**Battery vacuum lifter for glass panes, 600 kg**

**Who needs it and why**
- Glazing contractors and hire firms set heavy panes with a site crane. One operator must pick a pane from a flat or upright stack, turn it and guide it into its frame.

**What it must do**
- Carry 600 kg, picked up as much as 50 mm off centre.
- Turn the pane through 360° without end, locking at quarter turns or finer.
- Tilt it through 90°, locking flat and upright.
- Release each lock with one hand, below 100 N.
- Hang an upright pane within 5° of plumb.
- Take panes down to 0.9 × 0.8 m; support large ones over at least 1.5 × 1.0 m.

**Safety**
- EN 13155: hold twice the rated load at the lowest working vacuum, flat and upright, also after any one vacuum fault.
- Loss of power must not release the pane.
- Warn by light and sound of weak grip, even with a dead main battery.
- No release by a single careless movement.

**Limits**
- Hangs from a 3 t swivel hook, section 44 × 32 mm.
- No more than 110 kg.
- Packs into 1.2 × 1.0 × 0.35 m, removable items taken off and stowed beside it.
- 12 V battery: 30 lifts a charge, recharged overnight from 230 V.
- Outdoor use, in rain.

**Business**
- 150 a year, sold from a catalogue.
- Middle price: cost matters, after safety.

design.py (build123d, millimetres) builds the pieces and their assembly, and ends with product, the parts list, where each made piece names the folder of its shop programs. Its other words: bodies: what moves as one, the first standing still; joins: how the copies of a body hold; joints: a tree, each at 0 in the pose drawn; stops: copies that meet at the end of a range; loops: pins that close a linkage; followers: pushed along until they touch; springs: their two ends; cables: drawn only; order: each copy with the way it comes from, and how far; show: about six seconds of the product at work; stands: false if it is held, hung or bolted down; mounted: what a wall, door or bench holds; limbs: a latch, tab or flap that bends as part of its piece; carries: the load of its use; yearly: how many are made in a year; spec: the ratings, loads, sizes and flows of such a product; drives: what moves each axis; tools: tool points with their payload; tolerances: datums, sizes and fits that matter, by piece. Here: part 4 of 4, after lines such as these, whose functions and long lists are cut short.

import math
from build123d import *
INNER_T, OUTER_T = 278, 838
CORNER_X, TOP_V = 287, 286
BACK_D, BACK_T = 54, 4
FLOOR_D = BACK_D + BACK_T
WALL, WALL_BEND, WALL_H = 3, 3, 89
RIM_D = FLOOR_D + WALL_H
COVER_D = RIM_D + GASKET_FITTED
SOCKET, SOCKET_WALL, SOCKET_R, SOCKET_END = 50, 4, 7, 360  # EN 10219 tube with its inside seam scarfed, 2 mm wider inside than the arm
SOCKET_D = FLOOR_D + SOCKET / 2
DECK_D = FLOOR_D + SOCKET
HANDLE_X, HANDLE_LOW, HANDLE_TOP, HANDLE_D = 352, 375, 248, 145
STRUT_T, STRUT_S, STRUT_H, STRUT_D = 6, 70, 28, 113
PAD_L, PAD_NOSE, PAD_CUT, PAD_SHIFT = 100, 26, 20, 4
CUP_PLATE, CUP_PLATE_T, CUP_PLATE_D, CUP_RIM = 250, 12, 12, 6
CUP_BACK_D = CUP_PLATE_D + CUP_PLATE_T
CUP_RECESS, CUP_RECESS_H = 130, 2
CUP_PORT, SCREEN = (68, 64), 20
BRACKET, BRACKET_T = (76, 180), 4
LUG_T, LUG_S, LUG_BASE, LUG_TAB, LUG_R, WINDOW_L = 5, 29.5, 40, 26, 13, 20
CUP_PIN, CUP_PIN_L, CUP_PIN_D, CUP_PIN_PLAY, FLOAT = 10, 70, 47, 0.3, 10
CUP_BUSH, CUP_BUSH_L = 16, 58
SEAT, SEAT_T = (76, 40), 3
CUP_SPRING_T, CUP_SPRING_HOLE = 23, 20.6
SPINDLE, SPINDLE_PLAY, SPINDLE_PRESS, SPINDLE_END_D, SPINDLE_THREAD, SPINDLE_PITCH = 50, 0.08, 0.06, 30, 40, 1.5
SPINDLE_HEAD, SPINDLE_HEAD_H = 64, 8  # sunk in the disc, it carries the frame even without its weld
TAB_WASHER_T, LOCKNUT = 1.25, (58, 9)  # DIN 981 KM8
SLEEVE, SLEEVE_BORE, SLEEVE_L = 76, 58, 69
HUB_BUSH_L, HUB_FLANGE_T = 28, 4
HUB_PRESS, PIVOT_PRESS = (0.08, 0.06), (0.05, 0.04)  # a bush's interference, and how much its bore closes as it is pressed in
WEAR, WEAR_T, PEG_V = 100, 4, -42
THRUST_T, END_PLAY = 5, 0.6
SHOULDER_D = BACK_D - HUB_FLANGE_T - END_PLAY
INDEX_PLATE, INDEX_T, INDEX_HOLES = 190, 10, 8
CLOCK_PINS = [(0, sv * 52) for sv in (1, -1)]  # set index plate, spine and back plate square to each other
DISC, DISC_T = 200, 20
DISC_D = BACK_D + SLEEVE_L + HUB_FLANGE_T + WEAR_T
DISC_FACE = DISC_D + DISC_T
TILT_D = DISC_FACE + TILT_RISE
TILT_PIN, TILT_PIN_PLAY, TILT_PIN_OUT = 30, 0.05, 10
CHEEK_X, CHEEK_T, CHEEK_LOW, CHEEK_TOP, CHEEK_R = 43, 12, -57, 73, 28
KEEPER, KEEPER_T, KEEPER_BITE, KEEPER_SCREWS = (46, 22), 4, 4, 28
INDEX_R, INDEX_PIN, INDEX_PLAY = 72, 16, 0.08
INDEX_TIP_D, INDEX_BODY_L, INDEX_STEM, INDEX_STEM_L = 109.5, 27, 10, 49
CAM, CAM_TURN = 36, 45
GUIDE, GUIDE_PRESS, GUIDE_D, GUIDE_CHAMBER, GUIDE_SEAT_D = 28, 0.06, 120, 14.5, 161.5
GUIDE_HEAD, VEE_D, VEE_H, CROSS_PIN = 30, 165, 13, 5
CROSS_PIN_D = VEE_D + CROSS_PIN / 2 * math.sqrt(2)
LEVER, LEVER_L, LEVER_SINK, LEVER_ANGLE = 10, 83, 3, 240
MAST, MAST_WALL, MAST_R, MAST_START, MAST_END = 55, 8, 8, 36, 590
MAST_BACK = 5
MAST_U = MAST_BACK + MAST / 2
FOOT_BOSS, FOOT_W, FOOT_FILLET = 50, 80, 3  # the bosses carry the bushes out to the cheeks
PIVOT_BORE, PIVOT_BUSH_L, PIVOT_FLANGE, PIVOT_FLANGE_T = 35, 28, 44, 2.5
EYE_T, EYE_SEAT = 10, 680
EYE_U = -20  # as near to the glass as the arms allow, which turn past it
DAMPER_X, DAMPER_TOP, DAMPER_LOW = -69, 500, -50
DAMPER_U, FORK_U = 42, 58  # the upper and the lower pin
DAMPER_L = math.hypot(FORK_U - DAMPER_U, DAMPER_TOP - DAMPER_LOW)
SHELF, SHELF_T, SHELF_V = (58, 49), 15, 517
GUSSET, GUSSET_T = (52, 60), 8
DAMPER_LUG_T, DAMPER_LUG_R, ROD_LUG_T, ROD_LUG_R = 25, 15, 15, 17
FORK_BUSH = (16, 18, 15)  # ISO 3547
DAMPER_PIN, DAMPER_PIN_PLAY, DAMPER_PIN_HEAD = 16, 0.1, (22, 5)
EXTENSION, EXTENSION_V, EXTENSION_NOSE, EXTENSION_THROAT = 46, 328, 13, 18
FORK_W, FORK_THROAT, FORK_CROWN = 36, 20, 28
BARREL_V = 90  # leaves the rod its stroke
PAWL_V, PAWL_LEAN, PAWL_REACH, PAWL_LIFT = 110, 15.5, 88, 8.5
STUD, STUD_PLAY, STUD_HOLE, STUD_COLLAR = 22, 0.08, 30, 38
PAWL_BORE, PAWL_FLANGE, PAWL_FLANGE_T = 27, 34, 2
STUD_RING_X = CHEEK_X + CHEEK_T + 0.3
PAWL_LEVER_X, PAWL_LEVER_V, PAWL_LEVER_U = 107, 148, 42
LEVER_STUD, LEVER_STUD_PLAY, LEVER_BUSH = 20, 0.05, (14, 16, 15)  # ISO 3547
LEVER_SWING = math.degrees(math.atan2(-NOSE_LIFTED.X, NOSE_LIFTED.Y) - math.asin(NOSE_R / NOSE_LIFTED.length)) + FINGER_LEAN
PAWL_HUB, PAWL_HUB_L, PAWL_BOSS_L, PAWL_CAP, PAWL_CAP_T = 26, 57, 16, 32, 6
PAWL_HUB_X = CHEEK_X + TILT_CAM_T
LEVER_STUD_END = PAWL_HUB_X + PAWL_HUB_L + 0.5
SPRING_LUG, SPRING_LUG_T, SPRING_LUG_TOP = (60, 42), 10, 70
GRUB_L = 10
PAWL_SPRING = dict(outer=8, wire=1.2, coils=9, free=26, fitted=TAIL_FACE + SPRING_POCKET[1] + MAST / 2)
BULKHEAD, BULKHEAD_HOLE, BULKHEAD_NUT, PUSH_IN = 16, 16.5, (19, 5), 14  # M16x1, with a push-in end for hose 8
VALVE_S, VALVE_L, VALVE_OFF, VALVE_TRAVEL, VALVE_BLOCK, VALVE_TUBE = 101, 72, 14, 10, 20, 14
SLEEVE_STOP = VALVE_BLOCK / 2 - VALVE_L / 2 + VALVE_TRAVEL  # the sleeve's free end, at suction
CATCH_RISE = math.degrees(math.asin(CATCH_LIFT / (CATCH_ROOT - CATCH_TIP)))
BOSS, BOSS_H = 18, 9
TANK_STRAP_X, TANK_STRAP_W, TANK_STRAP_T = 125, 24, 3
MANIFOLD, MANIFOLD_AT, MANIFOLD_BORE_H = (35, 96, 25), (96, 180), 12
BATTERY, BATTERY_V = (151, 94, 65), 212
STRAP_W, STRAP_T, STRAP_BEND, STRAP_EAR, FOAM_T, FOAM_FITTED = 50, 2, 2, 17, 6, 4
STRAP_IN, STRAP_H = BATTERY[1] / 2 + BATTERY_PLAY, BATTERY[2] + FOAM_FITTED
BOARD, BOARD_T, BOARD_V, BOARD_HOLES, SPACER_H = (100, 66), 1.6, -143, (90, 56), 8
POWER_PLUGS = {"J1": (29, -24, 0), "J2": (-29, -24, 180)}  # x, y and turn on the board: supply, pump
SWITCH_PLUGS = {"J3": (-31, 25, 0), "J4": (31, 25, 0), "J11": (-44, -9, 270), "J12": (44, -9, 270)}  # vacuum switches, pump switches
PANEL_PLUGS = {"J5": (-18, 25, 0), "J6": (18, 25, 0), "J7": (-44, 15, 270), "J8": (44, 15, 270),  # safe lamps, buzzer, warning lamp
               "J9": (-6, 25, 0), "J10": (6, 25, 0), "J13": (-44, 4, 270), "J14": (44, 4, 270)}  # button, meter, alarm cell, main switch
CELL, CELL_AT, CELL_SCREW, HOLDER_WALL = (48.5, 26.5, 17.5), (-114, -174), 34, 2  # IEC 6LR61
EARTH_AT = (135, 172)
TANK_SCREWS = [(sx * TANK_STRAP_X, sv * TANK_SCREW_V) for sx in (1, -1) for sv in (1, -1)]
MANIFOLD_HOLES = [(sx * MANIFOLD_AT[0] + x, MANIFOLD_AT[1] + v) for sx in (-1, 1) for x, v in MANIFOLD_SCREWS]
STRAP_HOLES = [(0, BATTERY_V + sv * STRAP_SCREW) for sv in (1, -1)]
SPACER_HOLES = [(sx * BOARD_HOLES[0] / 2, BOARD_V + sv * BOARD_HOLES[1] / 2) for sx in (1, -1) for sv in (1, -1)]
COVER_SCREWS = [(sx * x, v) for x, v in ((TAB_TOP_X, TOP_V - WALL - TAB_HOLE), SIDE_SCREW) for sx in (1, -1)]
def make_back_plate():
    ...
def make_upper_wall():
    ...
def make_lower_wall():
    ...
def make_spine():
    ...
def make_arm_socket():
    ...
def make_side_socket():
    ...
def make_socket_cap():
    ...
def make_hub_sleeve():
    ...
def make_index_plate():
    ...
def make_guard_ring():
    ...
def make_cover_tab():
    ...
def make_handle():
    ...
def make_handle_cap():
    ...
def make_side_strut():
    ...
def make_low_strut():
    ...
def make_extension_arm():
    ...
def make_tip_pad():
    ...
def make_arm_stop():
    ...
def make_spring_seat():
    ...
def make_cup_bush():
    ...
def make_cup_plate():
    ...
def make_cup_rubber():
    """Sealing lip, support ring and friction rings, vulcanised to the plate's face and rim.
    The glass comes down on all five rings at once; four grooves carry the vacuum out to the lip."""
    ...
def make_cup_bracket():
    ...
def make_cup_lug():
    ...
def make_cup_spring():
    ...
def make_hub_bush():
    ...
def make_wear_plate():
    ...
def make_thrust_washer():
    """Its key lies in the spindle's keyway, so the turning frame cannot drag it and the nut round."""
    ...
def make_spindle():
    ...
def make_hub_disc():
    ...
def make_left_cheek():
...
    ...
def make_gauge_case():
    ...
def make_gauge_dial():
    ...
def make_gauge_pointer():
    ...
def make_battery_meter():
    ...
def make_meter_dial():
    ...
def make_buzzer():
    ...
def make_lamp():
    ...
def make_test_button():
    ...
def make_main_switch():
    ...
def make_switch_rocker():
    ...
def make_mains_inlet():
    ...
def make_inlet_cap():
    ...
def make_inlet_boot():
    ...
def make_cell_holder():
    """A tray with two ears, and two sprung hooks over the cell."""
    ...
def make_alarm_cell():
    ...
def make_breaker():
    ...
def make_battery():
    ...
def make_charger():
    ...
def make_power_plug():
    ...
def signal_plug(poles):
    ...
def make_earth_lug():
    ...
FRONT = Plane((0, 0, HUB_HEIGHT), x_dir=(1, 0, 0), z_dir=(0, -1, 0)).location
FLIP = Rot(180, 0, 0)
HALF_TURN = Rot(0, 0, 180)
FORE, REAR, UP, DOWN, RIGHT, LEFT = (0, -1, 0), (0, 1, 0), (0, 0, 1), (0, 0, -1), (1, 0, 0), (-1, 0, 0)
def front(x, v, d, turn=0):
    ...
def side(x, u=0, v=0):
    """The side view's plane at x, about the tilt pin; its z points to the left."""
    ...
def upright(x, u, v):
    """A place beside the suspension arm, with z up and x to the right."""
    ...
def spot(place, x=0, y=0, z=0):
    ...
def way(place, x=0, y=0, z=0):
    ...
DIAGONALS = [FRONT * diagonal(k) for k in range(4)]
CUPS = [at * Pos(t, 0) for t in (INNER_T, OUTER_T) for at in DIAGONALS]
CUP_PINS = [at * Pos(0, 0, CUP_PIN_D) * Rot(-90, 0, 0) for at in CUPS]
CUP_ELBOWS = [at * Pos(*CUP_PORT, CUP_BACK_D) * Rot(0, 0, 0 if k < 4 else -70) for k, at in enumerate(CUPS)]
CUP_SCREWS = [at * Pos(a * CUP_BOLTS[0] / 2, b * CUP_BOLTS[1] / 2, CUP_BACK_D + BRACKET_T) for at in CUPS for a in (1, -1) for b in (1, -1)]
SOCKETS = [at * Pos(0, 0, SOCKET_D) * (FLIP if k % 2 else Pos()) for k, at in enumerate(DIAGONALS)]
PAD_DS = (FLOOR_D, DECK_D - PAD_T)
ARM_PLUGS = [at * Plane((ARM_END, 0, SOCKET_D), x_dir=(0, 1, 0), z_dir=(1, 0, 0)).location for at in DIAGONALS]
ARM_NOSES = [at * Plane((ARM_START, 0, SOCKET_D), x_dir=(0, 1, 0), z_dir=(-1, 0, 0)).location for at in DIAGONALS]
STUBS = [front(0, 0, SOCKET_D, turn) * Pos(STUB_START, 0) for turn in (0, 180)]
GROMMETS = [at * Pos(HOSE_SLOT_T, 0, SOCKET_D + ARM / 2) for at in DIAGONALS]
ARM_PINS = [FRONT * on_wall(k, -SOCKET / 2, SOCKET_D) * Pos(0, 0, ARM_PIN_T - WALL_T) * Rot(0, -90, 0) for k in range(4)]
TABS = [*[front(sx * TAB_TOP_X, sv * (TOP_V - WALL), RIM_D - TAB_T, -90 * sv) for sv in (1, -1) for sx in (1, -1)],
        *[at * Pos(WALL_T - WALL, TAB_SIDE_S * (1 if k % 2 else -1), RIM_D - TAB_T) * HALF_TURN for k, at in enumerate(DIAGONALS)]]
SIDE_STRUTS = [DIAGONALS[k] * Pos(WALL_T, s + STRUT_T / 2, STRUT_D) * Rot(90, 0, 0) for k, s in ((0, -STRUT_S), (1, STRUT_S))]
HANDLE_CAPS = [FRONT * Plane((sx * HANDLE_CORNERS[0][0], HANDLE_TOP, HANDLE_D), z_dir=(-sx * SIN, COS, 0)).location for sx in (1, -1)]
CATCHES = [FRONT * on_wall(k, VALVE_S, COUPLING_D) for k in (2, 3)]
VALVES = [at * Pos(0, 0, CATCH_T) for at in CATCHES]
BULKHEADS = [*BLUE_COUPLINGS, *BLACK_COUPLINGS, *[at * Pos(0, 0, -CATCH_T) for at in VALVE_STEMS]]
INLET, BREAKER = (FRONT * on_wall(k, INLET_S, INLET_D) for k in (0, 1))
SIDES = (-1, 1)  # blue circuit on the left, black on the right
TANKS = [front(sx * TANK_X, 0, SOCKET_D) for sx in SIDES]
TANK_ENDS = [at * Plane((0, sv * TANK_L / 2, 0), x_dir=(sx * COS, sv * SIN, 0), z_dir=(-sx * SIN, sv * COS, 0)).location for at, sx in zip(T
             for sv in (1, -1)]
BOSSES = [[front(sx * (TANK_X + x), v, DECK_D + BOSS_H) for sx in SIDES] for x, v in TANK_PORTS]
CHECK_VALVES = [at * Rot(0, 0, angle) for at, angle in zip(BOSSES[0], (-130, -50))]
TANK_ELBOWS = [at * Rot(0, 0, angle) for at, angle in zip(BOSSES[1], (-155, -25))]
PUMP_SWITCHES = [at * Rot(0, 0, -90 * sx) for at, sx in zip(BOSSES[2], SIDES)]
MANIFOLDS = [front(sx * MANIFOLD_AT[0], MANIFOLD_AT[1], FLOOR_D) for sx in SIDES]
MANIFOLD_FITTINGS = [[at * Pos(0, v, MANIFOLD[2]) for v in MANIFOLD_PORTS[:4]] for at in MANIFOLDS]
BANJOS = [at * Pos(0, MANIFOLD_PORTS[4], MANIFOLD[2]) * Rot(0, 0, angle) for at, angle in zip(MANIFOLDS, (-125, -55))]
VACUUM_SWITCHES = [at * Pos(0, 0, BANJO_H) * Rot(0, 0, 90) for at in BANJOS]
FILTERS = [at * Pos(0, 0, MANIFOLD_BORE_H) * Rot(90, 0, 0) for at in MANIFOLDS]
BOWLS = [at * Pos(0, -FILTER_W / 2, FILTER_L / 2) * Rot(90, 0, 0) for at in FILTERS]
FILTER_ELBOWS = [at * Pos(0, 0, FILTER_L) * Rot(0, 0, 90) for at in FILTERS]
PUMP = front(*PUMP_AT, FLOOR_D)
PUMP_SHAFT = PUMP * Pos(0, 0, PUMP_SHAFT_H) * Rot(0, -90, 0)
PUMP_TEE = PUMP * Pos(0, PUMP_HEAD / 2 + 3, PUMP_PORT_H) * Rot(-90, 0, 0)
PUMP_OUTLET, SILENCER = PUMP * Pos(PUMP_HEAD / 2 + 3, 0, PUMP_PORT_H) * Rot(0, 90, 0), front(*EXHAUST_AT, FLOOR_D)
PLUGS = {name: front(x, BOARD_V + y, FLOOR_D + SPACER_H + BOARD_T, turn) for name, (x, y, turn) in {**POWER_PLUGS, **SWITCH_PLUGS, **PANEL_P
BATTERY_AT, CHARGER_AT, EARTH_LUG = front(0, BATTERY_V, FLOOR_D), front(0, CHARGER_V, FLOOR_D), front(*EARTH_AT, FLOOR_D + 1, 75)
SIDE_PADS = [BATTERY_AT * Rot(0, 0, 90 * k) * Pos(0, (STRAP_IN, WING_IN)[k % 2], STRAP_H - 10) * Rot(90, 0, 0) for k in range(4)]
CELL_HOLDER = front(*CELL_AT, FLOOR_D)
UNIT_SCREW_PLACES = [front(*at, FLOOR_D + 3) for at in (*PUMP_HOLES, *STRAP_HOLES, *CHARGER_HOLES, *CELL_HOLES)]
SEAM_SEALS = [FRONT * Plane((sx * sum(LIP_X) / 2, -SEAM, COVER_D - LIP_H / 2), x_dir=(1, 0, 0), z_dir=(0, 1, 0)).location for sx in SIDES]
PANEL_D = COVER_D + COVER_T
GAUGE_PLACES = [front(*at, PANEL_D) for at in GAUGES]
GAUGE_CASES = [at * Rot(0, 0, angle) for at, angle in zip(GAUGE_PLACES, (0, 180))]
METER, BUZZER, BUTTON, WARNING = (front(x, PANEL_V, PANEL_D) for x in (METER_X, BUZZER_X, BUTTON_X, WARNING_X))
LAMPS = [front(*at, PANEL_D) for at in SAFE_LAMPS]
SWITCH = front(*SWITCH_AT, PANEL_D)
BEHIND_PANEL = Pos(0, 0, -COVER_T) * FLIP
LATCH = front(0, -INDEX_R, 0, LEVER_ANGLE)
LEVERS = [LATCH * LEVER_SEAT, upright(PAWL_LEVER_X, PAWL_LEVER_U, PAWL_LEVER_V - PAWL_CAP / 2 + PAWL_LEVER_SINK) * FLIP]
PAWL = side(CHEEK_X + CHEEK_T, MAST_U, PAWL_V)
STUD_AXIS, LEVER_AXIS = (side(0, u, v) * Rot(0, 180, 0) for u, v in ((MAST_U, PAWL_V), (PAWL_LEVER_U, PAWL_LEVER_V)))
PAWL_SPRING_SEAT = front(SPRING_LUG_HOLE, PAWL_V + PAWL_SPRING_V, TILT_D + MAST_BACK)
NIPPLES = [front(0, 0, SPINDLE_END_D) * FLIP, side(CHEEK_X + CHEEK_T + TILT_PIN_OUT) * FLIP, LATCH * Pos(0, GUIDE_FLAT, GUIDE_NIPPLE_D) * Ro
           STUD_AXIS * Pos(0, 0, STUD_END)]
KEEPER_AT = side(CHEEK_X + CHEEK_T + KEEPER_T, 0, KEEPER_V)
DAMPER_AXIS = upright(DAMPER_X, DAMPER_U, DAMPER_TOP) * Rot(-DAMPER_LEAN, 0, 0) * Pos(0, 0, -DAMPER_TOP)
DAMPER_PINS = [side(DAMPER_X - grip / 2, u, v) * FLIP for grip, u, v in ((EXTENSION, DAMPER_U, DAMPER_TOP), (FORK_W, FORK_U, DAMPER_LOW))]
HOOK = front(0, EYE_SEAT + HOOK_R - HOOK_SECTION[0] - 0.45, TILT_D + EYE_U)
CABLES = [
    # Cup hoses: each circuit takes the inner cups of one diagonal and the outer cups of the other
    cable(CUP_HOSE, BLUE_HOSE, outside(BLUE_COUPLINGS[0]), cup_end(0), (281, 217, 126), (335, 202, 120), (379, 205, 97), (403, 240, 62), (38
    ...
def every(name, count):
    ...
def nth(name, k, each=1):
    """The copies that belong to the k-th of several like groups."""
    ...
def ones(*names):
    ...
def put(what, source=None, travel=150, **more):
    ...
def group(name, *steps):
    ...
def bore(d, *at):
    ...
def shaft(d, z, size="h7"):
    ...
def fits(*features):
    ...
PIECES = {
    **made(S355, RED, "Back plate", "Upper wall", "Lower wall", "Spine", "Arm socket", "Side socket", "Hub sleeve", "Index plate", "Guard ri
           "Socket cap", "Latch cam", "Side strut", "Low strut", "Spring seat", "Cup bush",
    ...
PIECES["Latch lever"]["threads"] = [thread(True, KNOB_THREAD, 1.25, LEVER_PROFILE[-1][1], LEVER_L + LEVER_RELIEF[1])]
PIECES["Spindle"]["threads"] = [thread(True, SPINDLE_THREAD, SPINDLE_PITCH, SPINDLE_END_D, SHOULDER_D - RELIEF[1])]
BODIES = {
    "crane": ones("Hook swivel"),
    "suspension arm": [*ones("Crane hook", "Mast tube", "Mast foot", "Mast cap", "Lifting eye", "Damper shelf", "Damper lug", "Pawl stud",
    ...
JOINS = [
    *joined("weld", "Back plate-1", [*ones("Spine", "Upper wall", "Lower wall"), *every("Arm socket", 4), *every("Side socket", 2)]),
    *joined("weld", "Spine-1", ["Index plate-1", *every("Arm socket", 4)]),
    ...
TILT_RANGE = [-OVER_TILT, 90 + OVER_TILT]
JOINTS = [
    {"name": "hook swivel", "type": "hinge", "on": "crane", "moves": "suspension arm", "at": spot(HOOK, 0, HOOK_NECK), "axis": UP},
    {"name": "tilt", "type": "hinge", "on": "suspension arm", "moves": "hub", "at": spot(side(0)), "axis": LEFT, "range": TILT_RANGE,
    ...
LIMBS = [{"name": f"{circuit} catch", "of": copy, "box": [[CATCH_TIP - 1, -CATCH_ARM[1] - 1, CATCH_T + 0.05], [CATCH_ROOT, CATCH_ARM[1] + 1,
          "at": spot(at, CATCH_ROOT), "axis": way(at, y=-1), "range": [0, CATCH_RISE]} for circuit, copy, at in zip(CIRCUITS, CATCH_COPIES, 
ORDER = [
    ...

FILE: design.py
    group("hub", put("Hub disc-1"), put("Spindle-1", FORE), put("Rod lug-1", FORE), put("Tilt stop-1", FORE), put(ones("Left cheek", "Quadrant cheek"), FORE),
          put("Fork bush-1", LEFT, 30), put("Latch guide-1", FORE), put("Grease nipple-3", way(NIPPLES[2], z=1), 20),
          put("Index spring-1", REAR), put("Index pin-1", REAR), put("@cam", FORE), put("Cross pin-1", way(LATCH, 1), 40),
          put("Wear plate-1", REAR), put("Washer-4", FORE), put("Peg screw, thread lock-1", FORE), put("Grease nipple-1", REAR), put("Hub seal-1", REAR)),
    put("Cover gasket-1", FORE), put("@hub", FORE), put("Thrust washer-1", REAR), put("Tab washer-1", REAR), put("Spindle nut-1", REAR),
    group("pawl", put("Pawl-1"), put("Pawl bush-1", LEFT, 30)),
    group("tilt lever", put("Tilt cam-1"), put("Pawl hub-1", RIGHT), put("Latch lever-2", DOWN, 20), put("Lever bush-1", LEFT, 30), put("Lever bush-2", RIGHT, 30),
          put("Ball knob-2", DOWN, 20)),
    group("mast", put("Mast foot-1"), put("Mast tube-1", UP), put(ones("Pawl stud", "Lever stud"), RIGHT), put("Spring lug-1", REAR),
          put("Mast cap-1", UP), put("Lifting eye-1", UP),
          put("Damper shelf-1", LEFT), put(every("Gusset", 2), LEFT), put("Damper lug-1", LEFT), put("Pivot bush-1", RIGHT), put("Pivot bush-2", LEFT),
          put("@pawl", RIGHT), put("Pawl ring-1", RIGHT, 30), put("Grease nipple-4", RIGHT, 30),
          put("@tilt lever", RIGHT), put("Pawl cap-1", RIGHT), put("Cap screw, thread lock-1", RIGHT), put("Pawl spring-1", REAR, 40),
          put("Spring screw, thread lock-1", REAR, 40)),
    put("@mast", way(side(0), math.cos(math.radians(PAWL_LEAN)), math.sin(math.radians(PAWL_LEAN)))), put("Tilt pin-1", RIGHT),
    put("Keeper plate-1", path=[[0, 0, 6], [22, 0, 0], [0, -150, 0]]), put(every("Keeper screw, thread lock", 2), RIGHT, 40), put("Grease nipple-2", RIGHT, 40),
    group("damper", put(ones("Damper barrel", "Damper rod", "Throttle line")), put("Damper extension-1", way(DAMPER_AXIS, z=1), 40)), put("@damper", FORE),
    put("Damper pin-1", LEFT), put("Fork pin-1", LEFT), put(every("Pin clip", 2), FORE, 40),
    *[step for k in range(4) for step in (
        group(f"arm {k + 1}", put(nth("Extension arm", k)), put([f"Tip pad-{2 * k + 1}", f"Arm stop-{2 * k + 1}"], REAR),
              put([f"Tip pad-{2 * k + 2}", f"Arm stop-{2 * k + 2}"], FORE),
              put(nth("Spring seat", k + 4), REAR), put(nth("Cup bush", k + 4), REAR), put(nth("Arm plug", k), way(ARM_PLUGS[k], z=1), 30),
              put(nth("Arm nose", k), way(ARM_NOSES[k], z=1), 30), put(nth("Arm grommet", k), FORE, 20)),
        put(f"@arm {k + 1}", way(DIAGONALS[k], 1), 200), put(nth("Arm pin", k), way(ARM_PINS[k], z=1), 70))],
    *[step for k in range(8) for step in (
        group(f"bracket {k + 1}", put(nth("Cup bracket", k)), put(nth("Cup lug", k, 2), FORE)),
        group(f"cup {k + 1}", put(nth("Cup plate", k)), put(nth("Cup rubber", k), REAR), put(nth("Cup screen", k), REAR), put(nth("Cup elbow", k), FORE),
              put(f"@bracket {k + 1}", FORE),
              put(nth("Cup washer", k, 4), FORE), put(nth("Cup screw, thread lock", k, 4), FORE), put(nth("Cup spring", k, 2), FORE)),
        put(f"@cup {k + 1}", REAR), put(nth("Shoulder screw", k), way(CUP_PINS[k], z=1), 80), put(nth("Shoulder washer", k), way(CUP_PINS[k], z=-1), 16),
            put(nth("Shoulder nut", k), way(CUP_PINS[k], z=-1), 16))],
    # Both covers come off with hub and suspension arm in place.
    put("@panel", path=[[0, -28, 0], [0, 0, -110], [0, -150, 0]]), put("Upper cover-1", path=[[0, -22, 0], [0, 0, 105], [600, 0, 0]]),
    put(every("Cover screw, thread lock", 8), FORE, 20),
    put(ones("Crane hook", "Hook swivel"), UP, turn={"at": spot(HOOK), "axis": REAR, "angle": 138}),
]

PAYLOAD, PLUMB = 600, list(Vector(0, TILT_D + EYE_U - CUP_BACK_D + CUP_PLATE_T / 2, -EYE_SEAT).normalized())

product = {
    "name": "Vacuum glass lifter, 8 suction cups, 600 kg",
    "yearly": 150,
    "pieces": PIECES,
    "bodies": BODIES,
    "joins": JOINS,
    "joints": JOINTS,
    "stops": [{"joint": "tilt", "at": TILT_RANGE[0], "between": ["Mast tube-1", "Tilt stop-1"]},
              {"joint": "tilt", "at": TILT_RANGE[1], "between": ["Mast foot-1", "Hub disc-1"]},
              {"joint": "tilt latch", "at": 0, "between": ["Pawl-1", "Quadrant cheek-1"]},
              {"joint": "tilt latch", "at": PAWL_LIFT, "between": ["Pawl-1", "Spring lug-1"]},
              {"joint": "tilt lever", "at": 0, "between": ["Tilt cam-1", "Pawl-1"]},
              {"joint": "tilt lever", "at": LEVER_SWING, "between": ["Tilt cam-1", "Pawl-1"]}],
    "limbs": LIMBS,
    "loops": [{"between": ["damper rod", "hub"], "at": spot(side(DAMPER_X, FORK_U, DAMPER_LOW)), "axis": LEFT}],

    "followers": [{"joint": "rotation latch.slide", "between": ["Cross pin-1", "Latch guide-1"], "toward": -1},
                  {"joint": "tilt latch", "between": ["Pawl-1", "Tilt cam-1"], "toward": -1}],
    "springs": [
        {"copy": "Pawl spring-1", "from": ["suspension arm", spot(PAWL_SPRING_SEAT)], "to": ["pawl", spot(PAWL_SPRING_SEAT, z=PAWL_SPRING["fitted"])]},
        {"copy": "Index spring-1", "from": ["hub", spot(LATCH, z=GUIDE_SEAT_D)], "to": ["rotation latch", spot(LATCH, z=INDEX_TIP_D + INDEX_BODY_L)]},
        *[{"copy": f"Cup spring-{2 * k + n + 1}", "from": ["frame", spot(at, t, 0, FLOOR_D)], "to": [f"cup {k + 1}", spot(at, t, 0, CUP_BACK_D - CUP_RECESS_H)]}
          for k, at in enumerate(CUPS) for n, t in enumerate((CUP_SPRING_T, -CUP_SPRING_T))]],
    # The pump has the only motor: tilt, rotation and swivel are worked by hand.
    "drives": [{"joint": "pump", "by": ["Vacuum pump-1", "Pump rotor-1"], "rated": 0.13, "peak": 0.4, "speed": 18000, "brake": False}],
    # Supply rails:
    #   230 V mains, 0.2 A, while charging only: inlet to the fused charger by the brown and blue wires; green-yellow to its own screw in the back plate.
    #     The coat is masked under that screw and in the cover tabs, whose screws earth the covers.
    #   12 V, 8 A at most, from the 7 Ah battery: 10 A breaker, main switch, plug J1 of the relay board, 1.5 mm2.
    #     The charger feeds 13.8 V, 1 A through the breaker.
    #   12 V auxiliary, 0.1 A, behind the board's 1 A resettable fuse, AWG 22.
    #   Alarm rail, 0.06 A: from the auxiliary rail or the 9 V cell (J13), whichever is higher, AWG 22. The cell gives nothing once K2 has let go and the main switch is off.
    # Pump motor, 5 A: relay K1 and plug J2, 1.5 mm2. Pump switches, on the tanks: J11 and J12; either one pulls K1 below 65 kPa, and lets go at 73.
    # Vacuum switches, on the cups' side of the valves: J3 and J4; each lights its green lamp (J5, J6) above 60 kPa.
    # Buzzer (J7) and warning lamp (J8) sound when a circuit is under 60 kPa while the other holds or the pump runs,
    #   and when the battery is under 11 V or cut off while the main switch is on (its second pole, J14) or a circuit holds.
    # Once a circuit has held, latching relay K2 keeps both sounding under 60 kPa, also with the main switch off,
    #   until both circuits are vented and both tanks (J11, J12) still hold a second later.
    # Test button and battery meter, in series: J9 and J10.
    # The main switch cuts the pump; the check valves then hold the vacuum. There is no brake, encoder or fan, and no hose or wire crosses the tilt or rotation axis.
    "cables": CABLES,
    "order": ORDER,
    "tools": [{"on": "Back plate-1", "at": spot(FRONT), "payload_kg": PAYLOAD}],
    "carries": [{"on": every("Cup plate", 8), "newtons": PAYLOAD * 9.81, "way": PLUMB}],
    "tolerances": {
        "Hub sleeve": fits(bore(SLEEVE_BORE, 0, 0, SLEEVE_L / 2)),
        "Mast foot": fits(bore(PIVOT_BORE, 0, 0, 0)),
        "Hub disc": fits(bore(SPINDLE, 0, 0, (DISC_T - SPINDLE_HEAD_H) / 2), bore(GUIDE, 0, -INDEX_R, DISC_T / 2)),
        **{name: fits(bore(TILT_PIN, 0, 0, CHEEK_T / 2)) for name in ("Left cheek", "Quadrant cheek")},
        "Pawl": fits(bore(PAWL_BORE, 0, 0, CHEEK_T / 2)),
        "Hub bush": fits(shaft(SLEEVE_BORE + HUB_PRESS[0], HUB_BUSH_L / 2, "js6"), bore(SPINDLE + HUB_PRESS[1], 0, 0, HUB_BUSH_L / 2)),
        "Pivot bush": fits(shaft(PIVOT_BORE + PIVOT_PRESS[0], PIVOT_BUSH_L / 2, "js6"), bore(TILT_PIN + PIVOT_PRESS[1], 0, 0, PIVOT_BUSH_L / 2)),
        "Pawl bush": fits(shaft(PAWL_BORE + PIVOT_PRESS[0], CHEEK_T / 2, "js6"), bore(STUD + PIVOT_PRESS[1], 0, 0, CHEEK_T / 2)),
        "Latch guide": fits(shaft(GUIDE + GUIDE_PRESS, DISC_D + DISC_T / 2, "js6"), bore(INDEX_PIN, 0, 0, DISC_D)),
        "Spindle": fits(shaft(SPINDLE - SPINDLE_PLAY, DECK_D), shaft(SPINDLE + SPINDLE_PRESS, DISC_D + SPINDLE_HEAD_H, "js6")),
        "Tilt pin": fits(shaft(TILT_PIN - TILT_PIN_PLAY, CHEEK_X)),
        "Index pin": fits(shaft(INDEX_PIN - INDEX_PLAY, INDEX_BODY_L / 2)),
        "Pawl stud": fits(shaft(STUD - STUD_PLAY, STUD_SHOULDER + PAWL_FLANGE_T)),
        "Lever stud": fits(shaft(LEVER_BUSH[0] - LEVER_STUD_PLAY, PAWL_HUB_X)),
        **{name: fits(shaft(DAMPER_PIN - DAMPER_PIN_PLAY, FORK_W / 2)) for name in ("Damper pin", "Fork pin")}},
    "stands": False,
    "mounted": ["Hook swivel-1"],
    "show": [
        {"move": {"pump": 1440, **{f"float {n}.slide": FLOAT - 2 for n in range(1, 9)}}, "seconds": 0.4},
        {"move": {"pump": 2880, "rotation latch.turn": CAM_TURN, **{f"float {n}.slide": 0 for n in range(1, 9)}}, "seconds": 0.4},
        {"move": {"rotation": 180}, "seconds": 1.8},
        {"move": {"rotation latch.turn": 0}, "seconds": 0.3},
        {"move": {"tilt lever": LEVER_SWING}, "seconds": 0.3},
        {"move": {"tilt": 90, "hook swivel": 30}, "seconds": 2},
        {"move": {"tilt lever": 0}, "seconds": 0.3},
        {"move": {"blue catch": CATCH_RISE, "black catch": CATCH_RISE}, "seconds": 0.2},
        {"move": {"blue valve": VALVE_TRAVEL, "black valve": VALVE_TRAVEL}, "seconds": 0.4}],
    "spec": {
        "grams": 94000,
        "volts": 12, "watts": 65, "use": "outdoor",
        "mates": [["Manifold-1", "G1/8"], ["Cup plate-1", "G1/4"]],
        "loads": [{"on": "Spine-1", "newtons": PAYLOAD * 9.81, "way": PLUMB, "at": spot(FRONT, z=CUP_BACK_D - CUP_PLATE_T / 2)},
                  {"joint": "tilt", "newton_metres": 1160}, {"joint": "rotation", "newton_metres": 295}],
        "flows": [{"of": "air", "bar": 0.7, "in": spot(CUP_ELBOWS[0], z=-8), "out": spot(PUMP_TEE, z=-4), "bore": 4}]},
}

if __name__ == "__main__":
    button_m5, cup_lug, cup_spring = button_screw(5, 8), make_cup_lug(), make_cup_spring()

    def at_each(places, piece):
        return [place * piece for place in places]

    assembly = Compound(children=[
        front(0, 0, BACK_D) * make_back_plate(),  # Back plate-1
        front(0, 0, FLOOR_D) * make_upper_wall(),  # Upper wall-1
        front(0, 0, FLOOR_D, 180) * make_lower_wall(),  # Lower wall-1
        front(0, 0, SOCKET_D) * make_spine(),  # Spine-1
        *at_each(SOCKETS, make_arm_socket()),  # Arm socket
        *at_each(STUBS, make_side_socket()),  # Side socket
        *at_each([at * Rot(0, -90, 0) for at in STUBS], make_socket_cap()),  # Socket cap
        *at_each([front(*at, BACK_D + BACK_T / 2) for at in CLOCK_PINS], make_clock_pin()),  # Clock pin
        front(0, 0, BACK_D) * make_hub_sleeve(),  # Hub sleeve-1
        front(0, 0, DECK_D) * make_index_plate(),  # Index plate-1
        front(0, 0, DECK_D + INDEX_T) * make_guard_ring(),  # Guard ring-1
        *at_each(TABS, make_cover_tab()),  # Cover tab
        front(0, 0, HANDLE_D) * make_handle(),  # Handle-1
        *at_each(HANDLE_CAPS, make_handle_cap()),  # Handle cap
        *at_each(SIDE_STRUTS, make_side_strut()),  # Side strut
        front(0, -TOP_V, STRUT_D, -90) * Pos(0, STRUT_T / 2) * Rot(90, 0, 0) * make_low_strut(),  # Low strut-1
        *at_each([front(0, 0, DISC_D - WEAR_T) * FLIP, front(0, 0, BACK_D - HUB_FLANGE_T)], make_hub_bush()),  # Hub bush
        *at_each([at * Pos(0, 0, SOCKET_D) for at in DIAGONALS], make_extension_arm()),  # Extension arm
        *at_each([at * Pos(OUTER_T + PAD_SHIFT, 0, d) for at in DIAGONALS for d in PAD_DS], make_tip_pad()),  # Tip pad
        *at_each([at * Pos(SOCKET_END, 0, d) for at in DIAGONALS for d in PAD_DS], make_arm_stop()),  # Arm stop
        *at_each(ARM_PLUGS, make_arm_plug()),  # Arm plug
        *at_each(ARM_NOSES, make_arm_nose()),  # Arm nose
        *at_each(GROMMETS, make_arm_grommet()),  # Arm grommet
        *at_each(ARM_PINS, make_arm_pin()),  # Arm pin
        *at_each([at * Pos(0, 0, FLOOR_D - SEAT_T) for at in CUPS], make_spring_seat()),  # Spring seat
        *at_each([at * Pos(0, 0, -CUP_BUSH_L / 2) for at in CUP_PINS], make_cup_bush()),  # Cup bush
        *at_each([at * Pos(0, 0, CUP_PIN_L / 2) for at in CUP_PINS], make_shoulder_screw()),  # Shoulder screw
        *at_each([at * FLIP * Pos(0, 0, CUP_PIN_L / 2) for at in CUP_PINS], ring(16, 8.4, 1.6)),  # Shoulder washer
        *at_each([at * FLIP * Pos(0, 0, CUP_PIN_L / 2 + 1.6) for at in CUP_PINS], nut(8, 13, 6.8, 2.4)),  # Shoulder nut
        *at_each([at * Pos(t, 0, CUP_BACK_D - CUP_RECESS_H) for at in CUPS for t in (CUP_SPRING_T, -CUP_SPRING_T)], cup_spring),  # Cup spring
        *at_each([at * Pos(0, 0, CUP_PLATE_D) for at in CUPS], make_cup_plate()),  # Cup plate
        *at_each(CUPS, make_cup_rubber()),  # Cup rubber
        *at_each([at * Pos(*CUP_PORT, CUP_PLATE_D) for at in CUPS], make_cup_screen()),  # Cup screen
        *at_each(CUP_ELBOWS, make_cup_elbow()),  # Cup elbow
        *at_each([at * Pos(0, 0, CUP_BACK_D) for at in CUPS], make_cup_bracket()),  # Cup bracket
        *at_each([at * Pos(0, s, CUP_BACK_D + BRACKET_T) * Rot(90, 0, 0) for at in CUPS for s in (LUG_S + LUG_T, -LUG_S)], cup_lug),  # Cup lug
        *at_each(CUP_SCREWS, ring(24, 8.4, 2)),  # Cup washer
        *at_each([at * Pos(0, 0, 2) for at in CUP_SCREWS], button_screw(8, 16)),  # Cup screw, thread lock
        front(0, 0, DISC_D) * make_hub_disc(),  # Hub disc-1
        FRONT * make_spindle(),  # Spindle-1
        front(0, 0, DISC_D - WEAR_T) * make_wear_plate(),  # Wear plate-1
        front(0, PEG_V, DISC_FACE + 1) * button_screw(5, 25),  # Peg screw, thread lock-1
        front(0, 0, SHOULDER_D - THRUST_T) * make_thrust_washer(),  # Thrust washer-1
        front(0, 0, SHOULDER_D - THRUST_T) * FLIP * make_tab_washer(),  # Tab washer-1
        front(0, 0, SHOULDER_D - THRUST_T - TAB_WASHER_T) * FLIP * make_spindle_nut(),  # Spindle nut-1
        front(0, 0, COVER_D) * make_hub_seal(),  # Hub seal-1
        *at_each(NIPPLES, make_grease_nipple()),  # Grease nipple
        side(-CHEEK_X) * make_left_cheek(),  # Left cheek-1
        side(CHEEK_X + CHEEK_T) * make_quadrant_cheek(),  # Quadrant cheek-1
        front(0, CHEEK_TOP, DISC_FACE) * Rot(90, 0, 0) * make_tilt_stop(),  # Tilt stop-1
        side(DAMPER_X + ROD_LUG_T / 2) * make_rod_lug(),  # Rod lug-1
        side(DAMPER_X + ROD_LUG_T / 2, FORK_U, DAMPER_LOW) * wrapped_bush(*FORK_BUSH),  # Fork bush-1
        side(CHEEK_X + CHEEK_T) * make_tilt_pin(),  # Tilt pin-1
        KEEPER_AT * make_keeper_plate(),  # Keeper plate-1
        *at_each([KEEPER_AT * Pos(u, 0) * FLIP for u in (KEEPER_SCREWS / 2, -KEEPER_SCREWS / 2)], cap_screw(6, 12)),  # Keeper screw, thread lock
        LATCH * make_latch_guide(),  # Latch guide-1
        LATCH * make_latch_cam(),  # Latch cam-1
        LATCH * Pos(-CAM / 2, 0, CROSS_PIN_D) * Rot(0, 90, 0) * plain_pin(CROSS_PIN, CAM),  # Cross pin-1
        LATCH * Pos(0, 0, INDEX_TIP_D) * make_index_pin(),  # Index pin-1
        LATCH * Pos(0, 0, INDEX_TIP_D + INDEX_BODY_L) * make_index_spring(),  # Index spring-1
        *at_each(LEVERS, make_latch_lever()),  # Latch lever
        *at_each([at * Pos(0, 0, LEVER_L) for at in LEVERS], make_ball_knob()),  # Ball knob
        side(0, MAST_U) * make_mast_tube(),  # Mast tube-1
        side(0) * make_mast_foot(),  # Mast foot-1
        *at_each([side(FOOT_W / 2 + PIVOT_FLANGE_T), side(-FOOT_W / 2 - PIVOT_FLANGE_T) * FLIP], make_pivot_bush()),  # Pivot bush
        upright(0, MAST_U, MAST_END) * make_mast_cap(),  # Mast cap-1
        side(EYE_T / 2) * make_lifting_eye(),  # Lifting eye-1
        upright(-MAST / 2, MAST_U, SHELF_V) * make_damper_shelf(),  # Damper shelf-1
        *at_each([front(-MAST / 2, SHELF_V + SHELF_T, TILT_D + MAST_U + u) for u in (-SHELF[1] / 2, SHELF[1] / 2 - GUSSET_T)], make_gusset()),  # Gusset
        side(DAMPER_X + DAMPER_LUG_T / 2, DAMPER_U, DAMPER_TOP) * make_damper_lug(),  # Damper lug-1
        STUD_AXIS * make_pawl_stud(),  # Pawl stud-1
        front(0, PAWL_V, TILT_D + MAST_BACK - SPRING_LUG_T) * make_spring_lug(),  # Spring lug-1
        PAWL_SPRING_SEAT * make_pawl_spring(),  # Pawl spring-1
        PAWL_SPRING_SEAT * Pos(0, 0, -GRUB_L) * FLIP * make_spring_screw(),  # Spring screw, thread lock-1
        PAWL * make_pawl(),  # Pawl-1
        STUD_AXIS * Pos(0, 0, STUD_SHOULDER) * make_pawl_bush(),  # Pawl bush-1
        STUD_AXIS * Pos(0, 0, STUD_RING_X + 0.05) * make_pawl_ring(),  # Pawl ring-1
        LEVER_AXIS * make_lever_stud(),  # Lever stud-1
        side(PAWL_HUB_X, PAWL_LEVER_U, PAWL_LEVER_V) * make_tilt_cam(),  # Tilt cam-1
        LEVER_AXIS * Pos(0, 0, PAWL_HUB_X) * make_pawl_hub(),  # Pawl hub-1
        *at_each([LEVER_AXIS * Pos(0, 0, x) for x in (CHEEK_X, PAWL_HUB_X + PAWL_HUB_L - LEVER_BUSH[2])], wrapped_bush(*LEVER_BUSH)),  # Lever bush
        LEVER_AXIS * Pos(0, 0, LEVER_STUD_END) * make_pawl_cap(),  # Pawl cap-1
        LEVER_AXIS * Pos(0, 0, LEVER_STUD_END + PAWL_CAP_T) * make_cap_screw(),  # Cap screw, thread lock-1
        DAMPER_AXIS * Pos(0, 0, EXTENSION_V) * make_damper_extension(),  # Damper extension-1
        DAMPER_AXIS * Pos(0, 0, BARREL_V) * make_damper_barrel(),  # Damper barrel-1
        DAMPER_AXIS * Pos(0, 0, BARREL_V) * make_throttle_line(),  # Throttle line-1
        DAMPER_AXIS * Pos(0, 0, DAMPER_TOP - DAMPER_L) * make_damper_rod(),  # Damper rod-1
        DAMPER_PINS[0] * make_damper_pin(),  # Damper pin-1
        DAMPER_PINS[1] * make_fork_pin(),  # Fork pin-1
        *at_each([at * Pos(0, 0, grip + 0.55) * HALF_TURN for at, grip in zip(DAMPER_PINS, (EXTENSION, FORK_W))], make_pin_clip()),  # Pin clip
        HOOK * make_crane_hook(),  # Crane hook-1
        HOOK * Pos(0, HOOK_NECK) * Rot(-90, 0, 0) * make_hook_swivel(),  # Hook swivel-1
        front(0, 0, RIM_D) * make_cover_gasket(),  # Cover gasket-1
        front(0, 0, COVER_D) * make_upper_cover(),  # Upper cover-1
        front(0, 0, COVER_D, 180) * make_lower_cover(),  # Lower cover-1
        *at_each(SEAM_SEALS, make_seam_seal()),  # Seam seal
        *at_each([front(x, sv * v, PANEL_D) for sv in (1, -1) for x, v in COVER_SCREWS], button_m5),  # Cover screw, thread lock
        *at_each(GAUGE_CASES, make_gauge_case()),  # Gauge case
        *at_each([at * Pos(0, 0, 1) for at in GAUGE_PLACES], make_gauge_dial()),  # Gauge dial
        *at_each([at * Pos(0, 0, 2) * Rot(0, 0, -45) for at in GAUGE_PLACES], make_gauge_pointer()),  # Gauge pointer
        METER * make_battery_meter(),  # Battery meter-1
        METER * Pos(0, 0, 2) * make_meter_dial(),  # Meter dial-1
        *at_each([at * BEHIND_PANEL for at in (*GAUGE_PLACES, METER)], ring(53, 48, 6)),  # Instrument ring
        BUZZER * make_buzzer(),  # Buzzer-1
        BUZZER * BEHIND_PANEL * ring(38, 30, 6),  # Buzzer ring-1
        *at_each(LAMPS, make_lamp()),  # Safe lamp
        WARNING * make_lamp(),  # Warning lamp-1
        BUTTON * make_test_button(),  # Test button-1
        *at_each([*[at * BEHIND_PANEL * Rot(0, 0, 30) for at in (*LAMPS, WARNING, BUTTON)], BREAKER], nut(10, 16, 5)),  # Panel nut
        SWITCH * make_main_switch(),  # Main switch-1
        SWITCH * Pos(0, 0, 2.5) * make_switch_rocker(),  # Switch rocker-1
        *at_each(BULKHEADS[:8], make_quick_coupling()),  # Quick coupling
        *at_each([at * Pos(0, 0, -WALL) * FLIP * Rot(0, 0, 30) for at in BULKHEADS], nut(BULKHEAD, *BULKHEAD_NUT)),  # Bulkhead nut
        *at_each(VALVES, make_valve_body()),  # Valve body
        *at_each([at * Pos(SLEEVE_STOP, 0, VALVE_OFF) * Rot(0, 90, 0) for at in VALVES], make_valve_sleeve()),  # Valve sleeve
        CATCHES[0] * make_left_valve_catch(),  # Left valve catch-1
        CATCHES[1] * make_right_valve_catch(),  # Right valve catch-1
        TANKS[0] * make_left_tank_shell(),  # Left tank shell-1
        TANKS[1] * make_right_tank_shell(),  # Right tank shell-1
        *at_each(TANK_ENDS, make_tank_end()),  # Tank end
        *at_each([at * Pos(0, 0, -BOSS_H) for pair in BOSSES for at in pair], make_tank_boss()),  # Tank boss
        *at_each([front(sx * TANK_STRAP_X, 0, DECK_D) for sx in SIDES], make_tank_strap()),  # Tank strap
        *at_each([front(*at, DECK_D + TANK_STRAP_T) for at in TANK_SCREWS], button_screw(4, 8)),  # Tank screw, thread lock
        *at_each(CHECK_VALVES, make_check_valve()),  # Check valve
        *at_each(BANJOS, make_gauge_banjo()),  # Gauge banjo
        *at_each(VACUUM_SWITCHES, make_vacuum_switch()),  # Vacuum switch
        *at_each(PUMP_SWITCHES, make_vacuum_switch()),  # Pump switch
        *at_each([*TANK_ELBOWS, *FILTER_ELBOWS], make_elbow_fitting()),  # Elbow fitting
        *at_each(MANIFOLDS, make_manifold()),  # Manifold
        *at_each([front(*at, FLOOR_D + MANIFOLD[2]) for at in MANIFOLD_HOLES], cap_screw(5, 30)),  # Manifold screw, thread lock
        *at_each([*MANIFOLD_FITTINGS[0], *MANIFOLD_FITTINGS[1], PUMP_OUTLET], make_hose_fitting()),  # Hose fitting
        *at_each(FILTERS, make_filter()),  # Air filter
        *at_each(BOWLS, make_filter_bowl()),  # Filter bowl
        PUMP * make_vacuum_pump(),  # Vacuum pump-1
        PUMP_SHAFT * make_pump_rotor(),  # Pump rotor-1
        PUMP_TEE * make_pump_tee(),  # Pump tee-1
        SILENCER * make_silencer(),  # Exhaust silencer-1
        BATTERY_AT * make_battery(),  # Battery-1
        BATTERY_AT * make_battery_strap(),  # Battery strap-1
        front(0, BATTERY_V, FLOOR_D + STRAP_H - FOAM_T) * make_battery_pad(),  # Battery pad-1
        *at_each(SIDE_PADS, make_side_pad()),  # Side pad
        CHARGER_AT * make_charger(),  # Charger-1
        INLET * make_mains_inlet(),  # Mains inlet-1
        INLET * make_inlet_cap(),  # Inlet cap-1
        INLET * make_inlet_boot(),  # Inlet boot-1
        CELL_HOLDER * make_cell_holder(),  # Cell holder-1
        CELL_HOLDER * Pos(0, 0, HOLDER_WALL) * make_alarm_cell(),  # Alarm cell-1
        BREAKER * Pos(0, 0, -WALL) * make_breaker(),  # Breaker-1
        front(*EARTH_AT, FLOOR_D) * ring(10, 5.3, 1),  # Earth washer-1
        EARTH_LUG * make_earth_lug(),  # Earth lug-1
        *at_each([*[front(*at, FLOOR_D + STRAP_T) for at in STRAP_HOLES], EARTH_LUG * Pos(0, 0, 1), front(0, PEG_V, DISC_FACE)], ring(10, 5.3, 1)),  # Washer
        EARTH_LUG * Pos(0, 0, 2) * button_m5,  # Earth screw-1
        *at_each([front(*at, FLOOR_D) for at in SPACER_HOLES], make_board_spacer()),  # Board spacer
        front(0, BOARD_V, FLOOR_D + SPACER_H) * make_relay_board(),  # Relay board-1
        *at_each([PLUGS[name] for name in POWER_PLUGS], make_power_plug()),  # Power plug
        *at_each([PLUGS[name] for name in SWITCH_PLUGS], signal_plug(3)),  # Sensor plug
        *at_each([PLUGS[name] for name in PANEL_PLUGS], signal_plug(2)),  # Panel plug
        *at_each([front(*at, FLOOR_D + SPACER_H + BOARD_T) for at in SPACER_HOLES], make_board_screw()),  # Board screw
        *at_each(UNIT_SCREW_PLACES, button_m5),  # Unit screw, thread lock
    ])
